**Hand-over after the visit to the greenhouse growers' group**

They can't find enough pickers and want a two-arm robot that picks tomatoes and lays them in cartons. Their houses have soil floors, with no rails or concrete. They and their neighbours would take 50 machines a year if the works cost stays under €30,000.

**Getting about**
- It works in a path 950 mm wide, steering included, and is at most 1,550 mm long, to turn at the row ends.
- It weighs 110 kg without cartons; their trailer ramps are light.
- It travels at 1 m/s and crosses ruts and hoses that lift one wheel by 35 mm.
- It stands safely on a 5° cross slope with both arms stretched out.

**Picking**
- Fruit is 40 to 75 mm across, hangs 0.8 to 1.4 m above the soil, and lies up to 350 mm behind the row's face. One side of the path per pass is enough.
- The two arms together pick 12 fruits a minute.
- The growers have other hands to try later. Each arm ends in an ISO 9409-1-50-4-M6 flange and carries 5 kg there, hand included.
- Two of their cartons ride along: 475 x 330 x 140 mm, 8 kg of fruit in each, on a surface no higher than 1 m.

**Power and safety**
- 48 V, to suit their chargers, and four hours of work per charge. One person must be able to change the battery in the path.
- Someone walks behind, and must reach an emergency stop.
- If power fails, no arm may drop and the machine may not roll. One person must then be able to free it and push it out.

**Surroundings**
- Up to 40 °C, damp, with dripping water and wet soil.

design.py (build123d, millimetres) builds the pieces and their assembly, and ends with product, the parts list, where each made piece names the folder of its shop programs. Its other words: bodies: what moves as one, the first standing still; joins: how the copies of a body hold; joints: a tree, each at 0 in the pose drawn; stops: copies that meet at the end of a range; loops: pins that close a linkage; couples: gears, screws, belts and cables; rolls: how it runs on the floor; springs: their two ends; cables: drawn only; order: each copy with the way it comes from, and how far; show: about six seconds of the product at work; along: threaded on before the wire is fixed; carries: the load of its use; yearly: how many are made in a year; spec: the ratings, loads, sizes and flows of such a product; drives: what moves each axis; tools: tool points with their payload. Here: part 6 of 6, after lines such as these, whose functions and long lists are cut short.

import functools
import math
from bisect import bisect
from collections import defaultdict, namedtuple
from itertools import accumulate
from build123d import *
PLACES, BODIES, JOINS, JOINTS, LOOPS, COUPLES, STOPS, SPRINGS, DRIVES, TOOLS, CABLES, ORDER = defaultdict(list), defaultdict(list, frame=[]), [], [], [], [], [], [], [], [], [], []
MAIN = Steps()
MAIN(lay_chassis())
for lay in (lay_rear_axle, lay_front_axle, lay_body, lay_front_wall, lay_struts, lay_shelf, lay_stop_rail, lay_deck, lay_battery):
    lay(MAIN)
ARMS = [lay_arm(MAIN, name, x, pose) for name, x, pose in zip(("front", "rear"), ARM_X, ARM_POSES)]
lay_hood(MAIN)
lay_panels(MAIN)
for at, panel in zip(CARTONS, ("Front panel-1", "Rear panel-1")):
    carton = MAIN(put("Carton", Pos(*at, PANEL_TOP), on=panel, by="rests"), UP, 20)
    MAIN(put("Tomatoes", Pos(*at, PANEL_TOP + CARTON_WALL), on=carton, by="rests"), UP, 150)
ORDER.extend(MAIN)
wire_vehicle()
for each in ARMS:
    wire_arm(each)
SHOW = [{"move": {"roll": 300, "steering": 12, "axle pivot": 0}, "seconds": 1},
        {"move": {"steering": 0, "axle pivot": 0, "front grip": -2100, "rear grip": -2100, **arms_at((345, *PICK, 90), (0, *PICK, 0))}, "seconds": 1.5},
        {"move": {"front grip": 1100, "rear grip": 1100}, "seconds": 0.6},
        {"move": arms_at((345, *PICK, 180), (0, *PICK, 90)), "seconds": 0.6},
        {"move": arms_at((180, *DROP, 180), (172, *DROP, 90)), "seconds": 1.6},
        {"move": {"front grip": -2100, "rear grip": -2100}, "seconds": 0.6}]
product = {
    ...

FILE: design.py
    # 48 V 60 A: battery > isolator on the front wall > two contactors in series > fuse block > traction controller (30 A) and two arm converters (15 A each);
    # the fuse block's return bar leads back to the battery by a core of its own.
    # The charge socket in the junction box is dead until the charger's pilot closes the battery's charge switch.
    # 24 V 21 A, twice: arm converter (25 A) > arm controller, which shares its 500 W among the axes and trips above 21 A > shunt regulator > deck gland > base socket (22 A)
    # > six joint boards in a chain, by 2.5 mm2 cores on crimped pins (30 A) > J6's 2 A fuse > tool socket (3 A) > gripper motor.
    # The shunt regulator lies on the arm's side of the fuse, so it burns the braking energy (150 W in a fast descent) after a trip or a stop too.
    # Each joint board drives its stator and its brake by their leads, and reads each encoder ring with a sensor of its own. J2's motor, the largest, takes 14 A rated and 17 A at peak, by 2 mm2 leads.
    # It keeps the joint's count of turns in FRAM, the arm controller keeps a copy, and the brake holds the joint while both are off.
    # 12 V 15 A: isolator's logic tap > logic converter > computer, network switch and vehicle board > safety relay. 5 V: the computer's USB > three cameras and the satellite receiver > antenna.
    # The vehicle board drives the steering motor, the fan and the axle lock's valve; the traction controller drives the transaxle's motor and releases the brake actuator.
    # The stop button's two contacts and the reset button go to the safety relay. Its outputs: one to each contactor, whose mirror contacts it checks, two to each arm controller,
    # and one to the vehicle board's steering relay, gate drivers and lock valve. Without current the wheel brakes, the arm brakes and the axle lock all hold.
    # The release lever lets the wheel brakes go without current. While its button on the junction box is held, an arm controller feeds its boards 24 V 2.5 A from the 12 V rail,
    # which outlasts a stop: they short the motors' windings and open the brakes one after the other, so that the arm is moved by hand against that drag.
    # The arms' buses end in 120 ohms in the arm controller and on J6's board; the vehicle's in the computer and the traction controller.
    # Outside the arms each cable but the battery's single cores holds all the cores of its run, the return too, and is tied to the tubes that it passes
    "cables": CABLES,
    "order": ORDER, "show": SHOW,
    "carries": [{"on": ["Front panel-1"], "newtons": 100}, {"on": ["Rear panel-1"], "newtons": 100}],
    "spec": {"grams": 110000, "volts": 48},
}
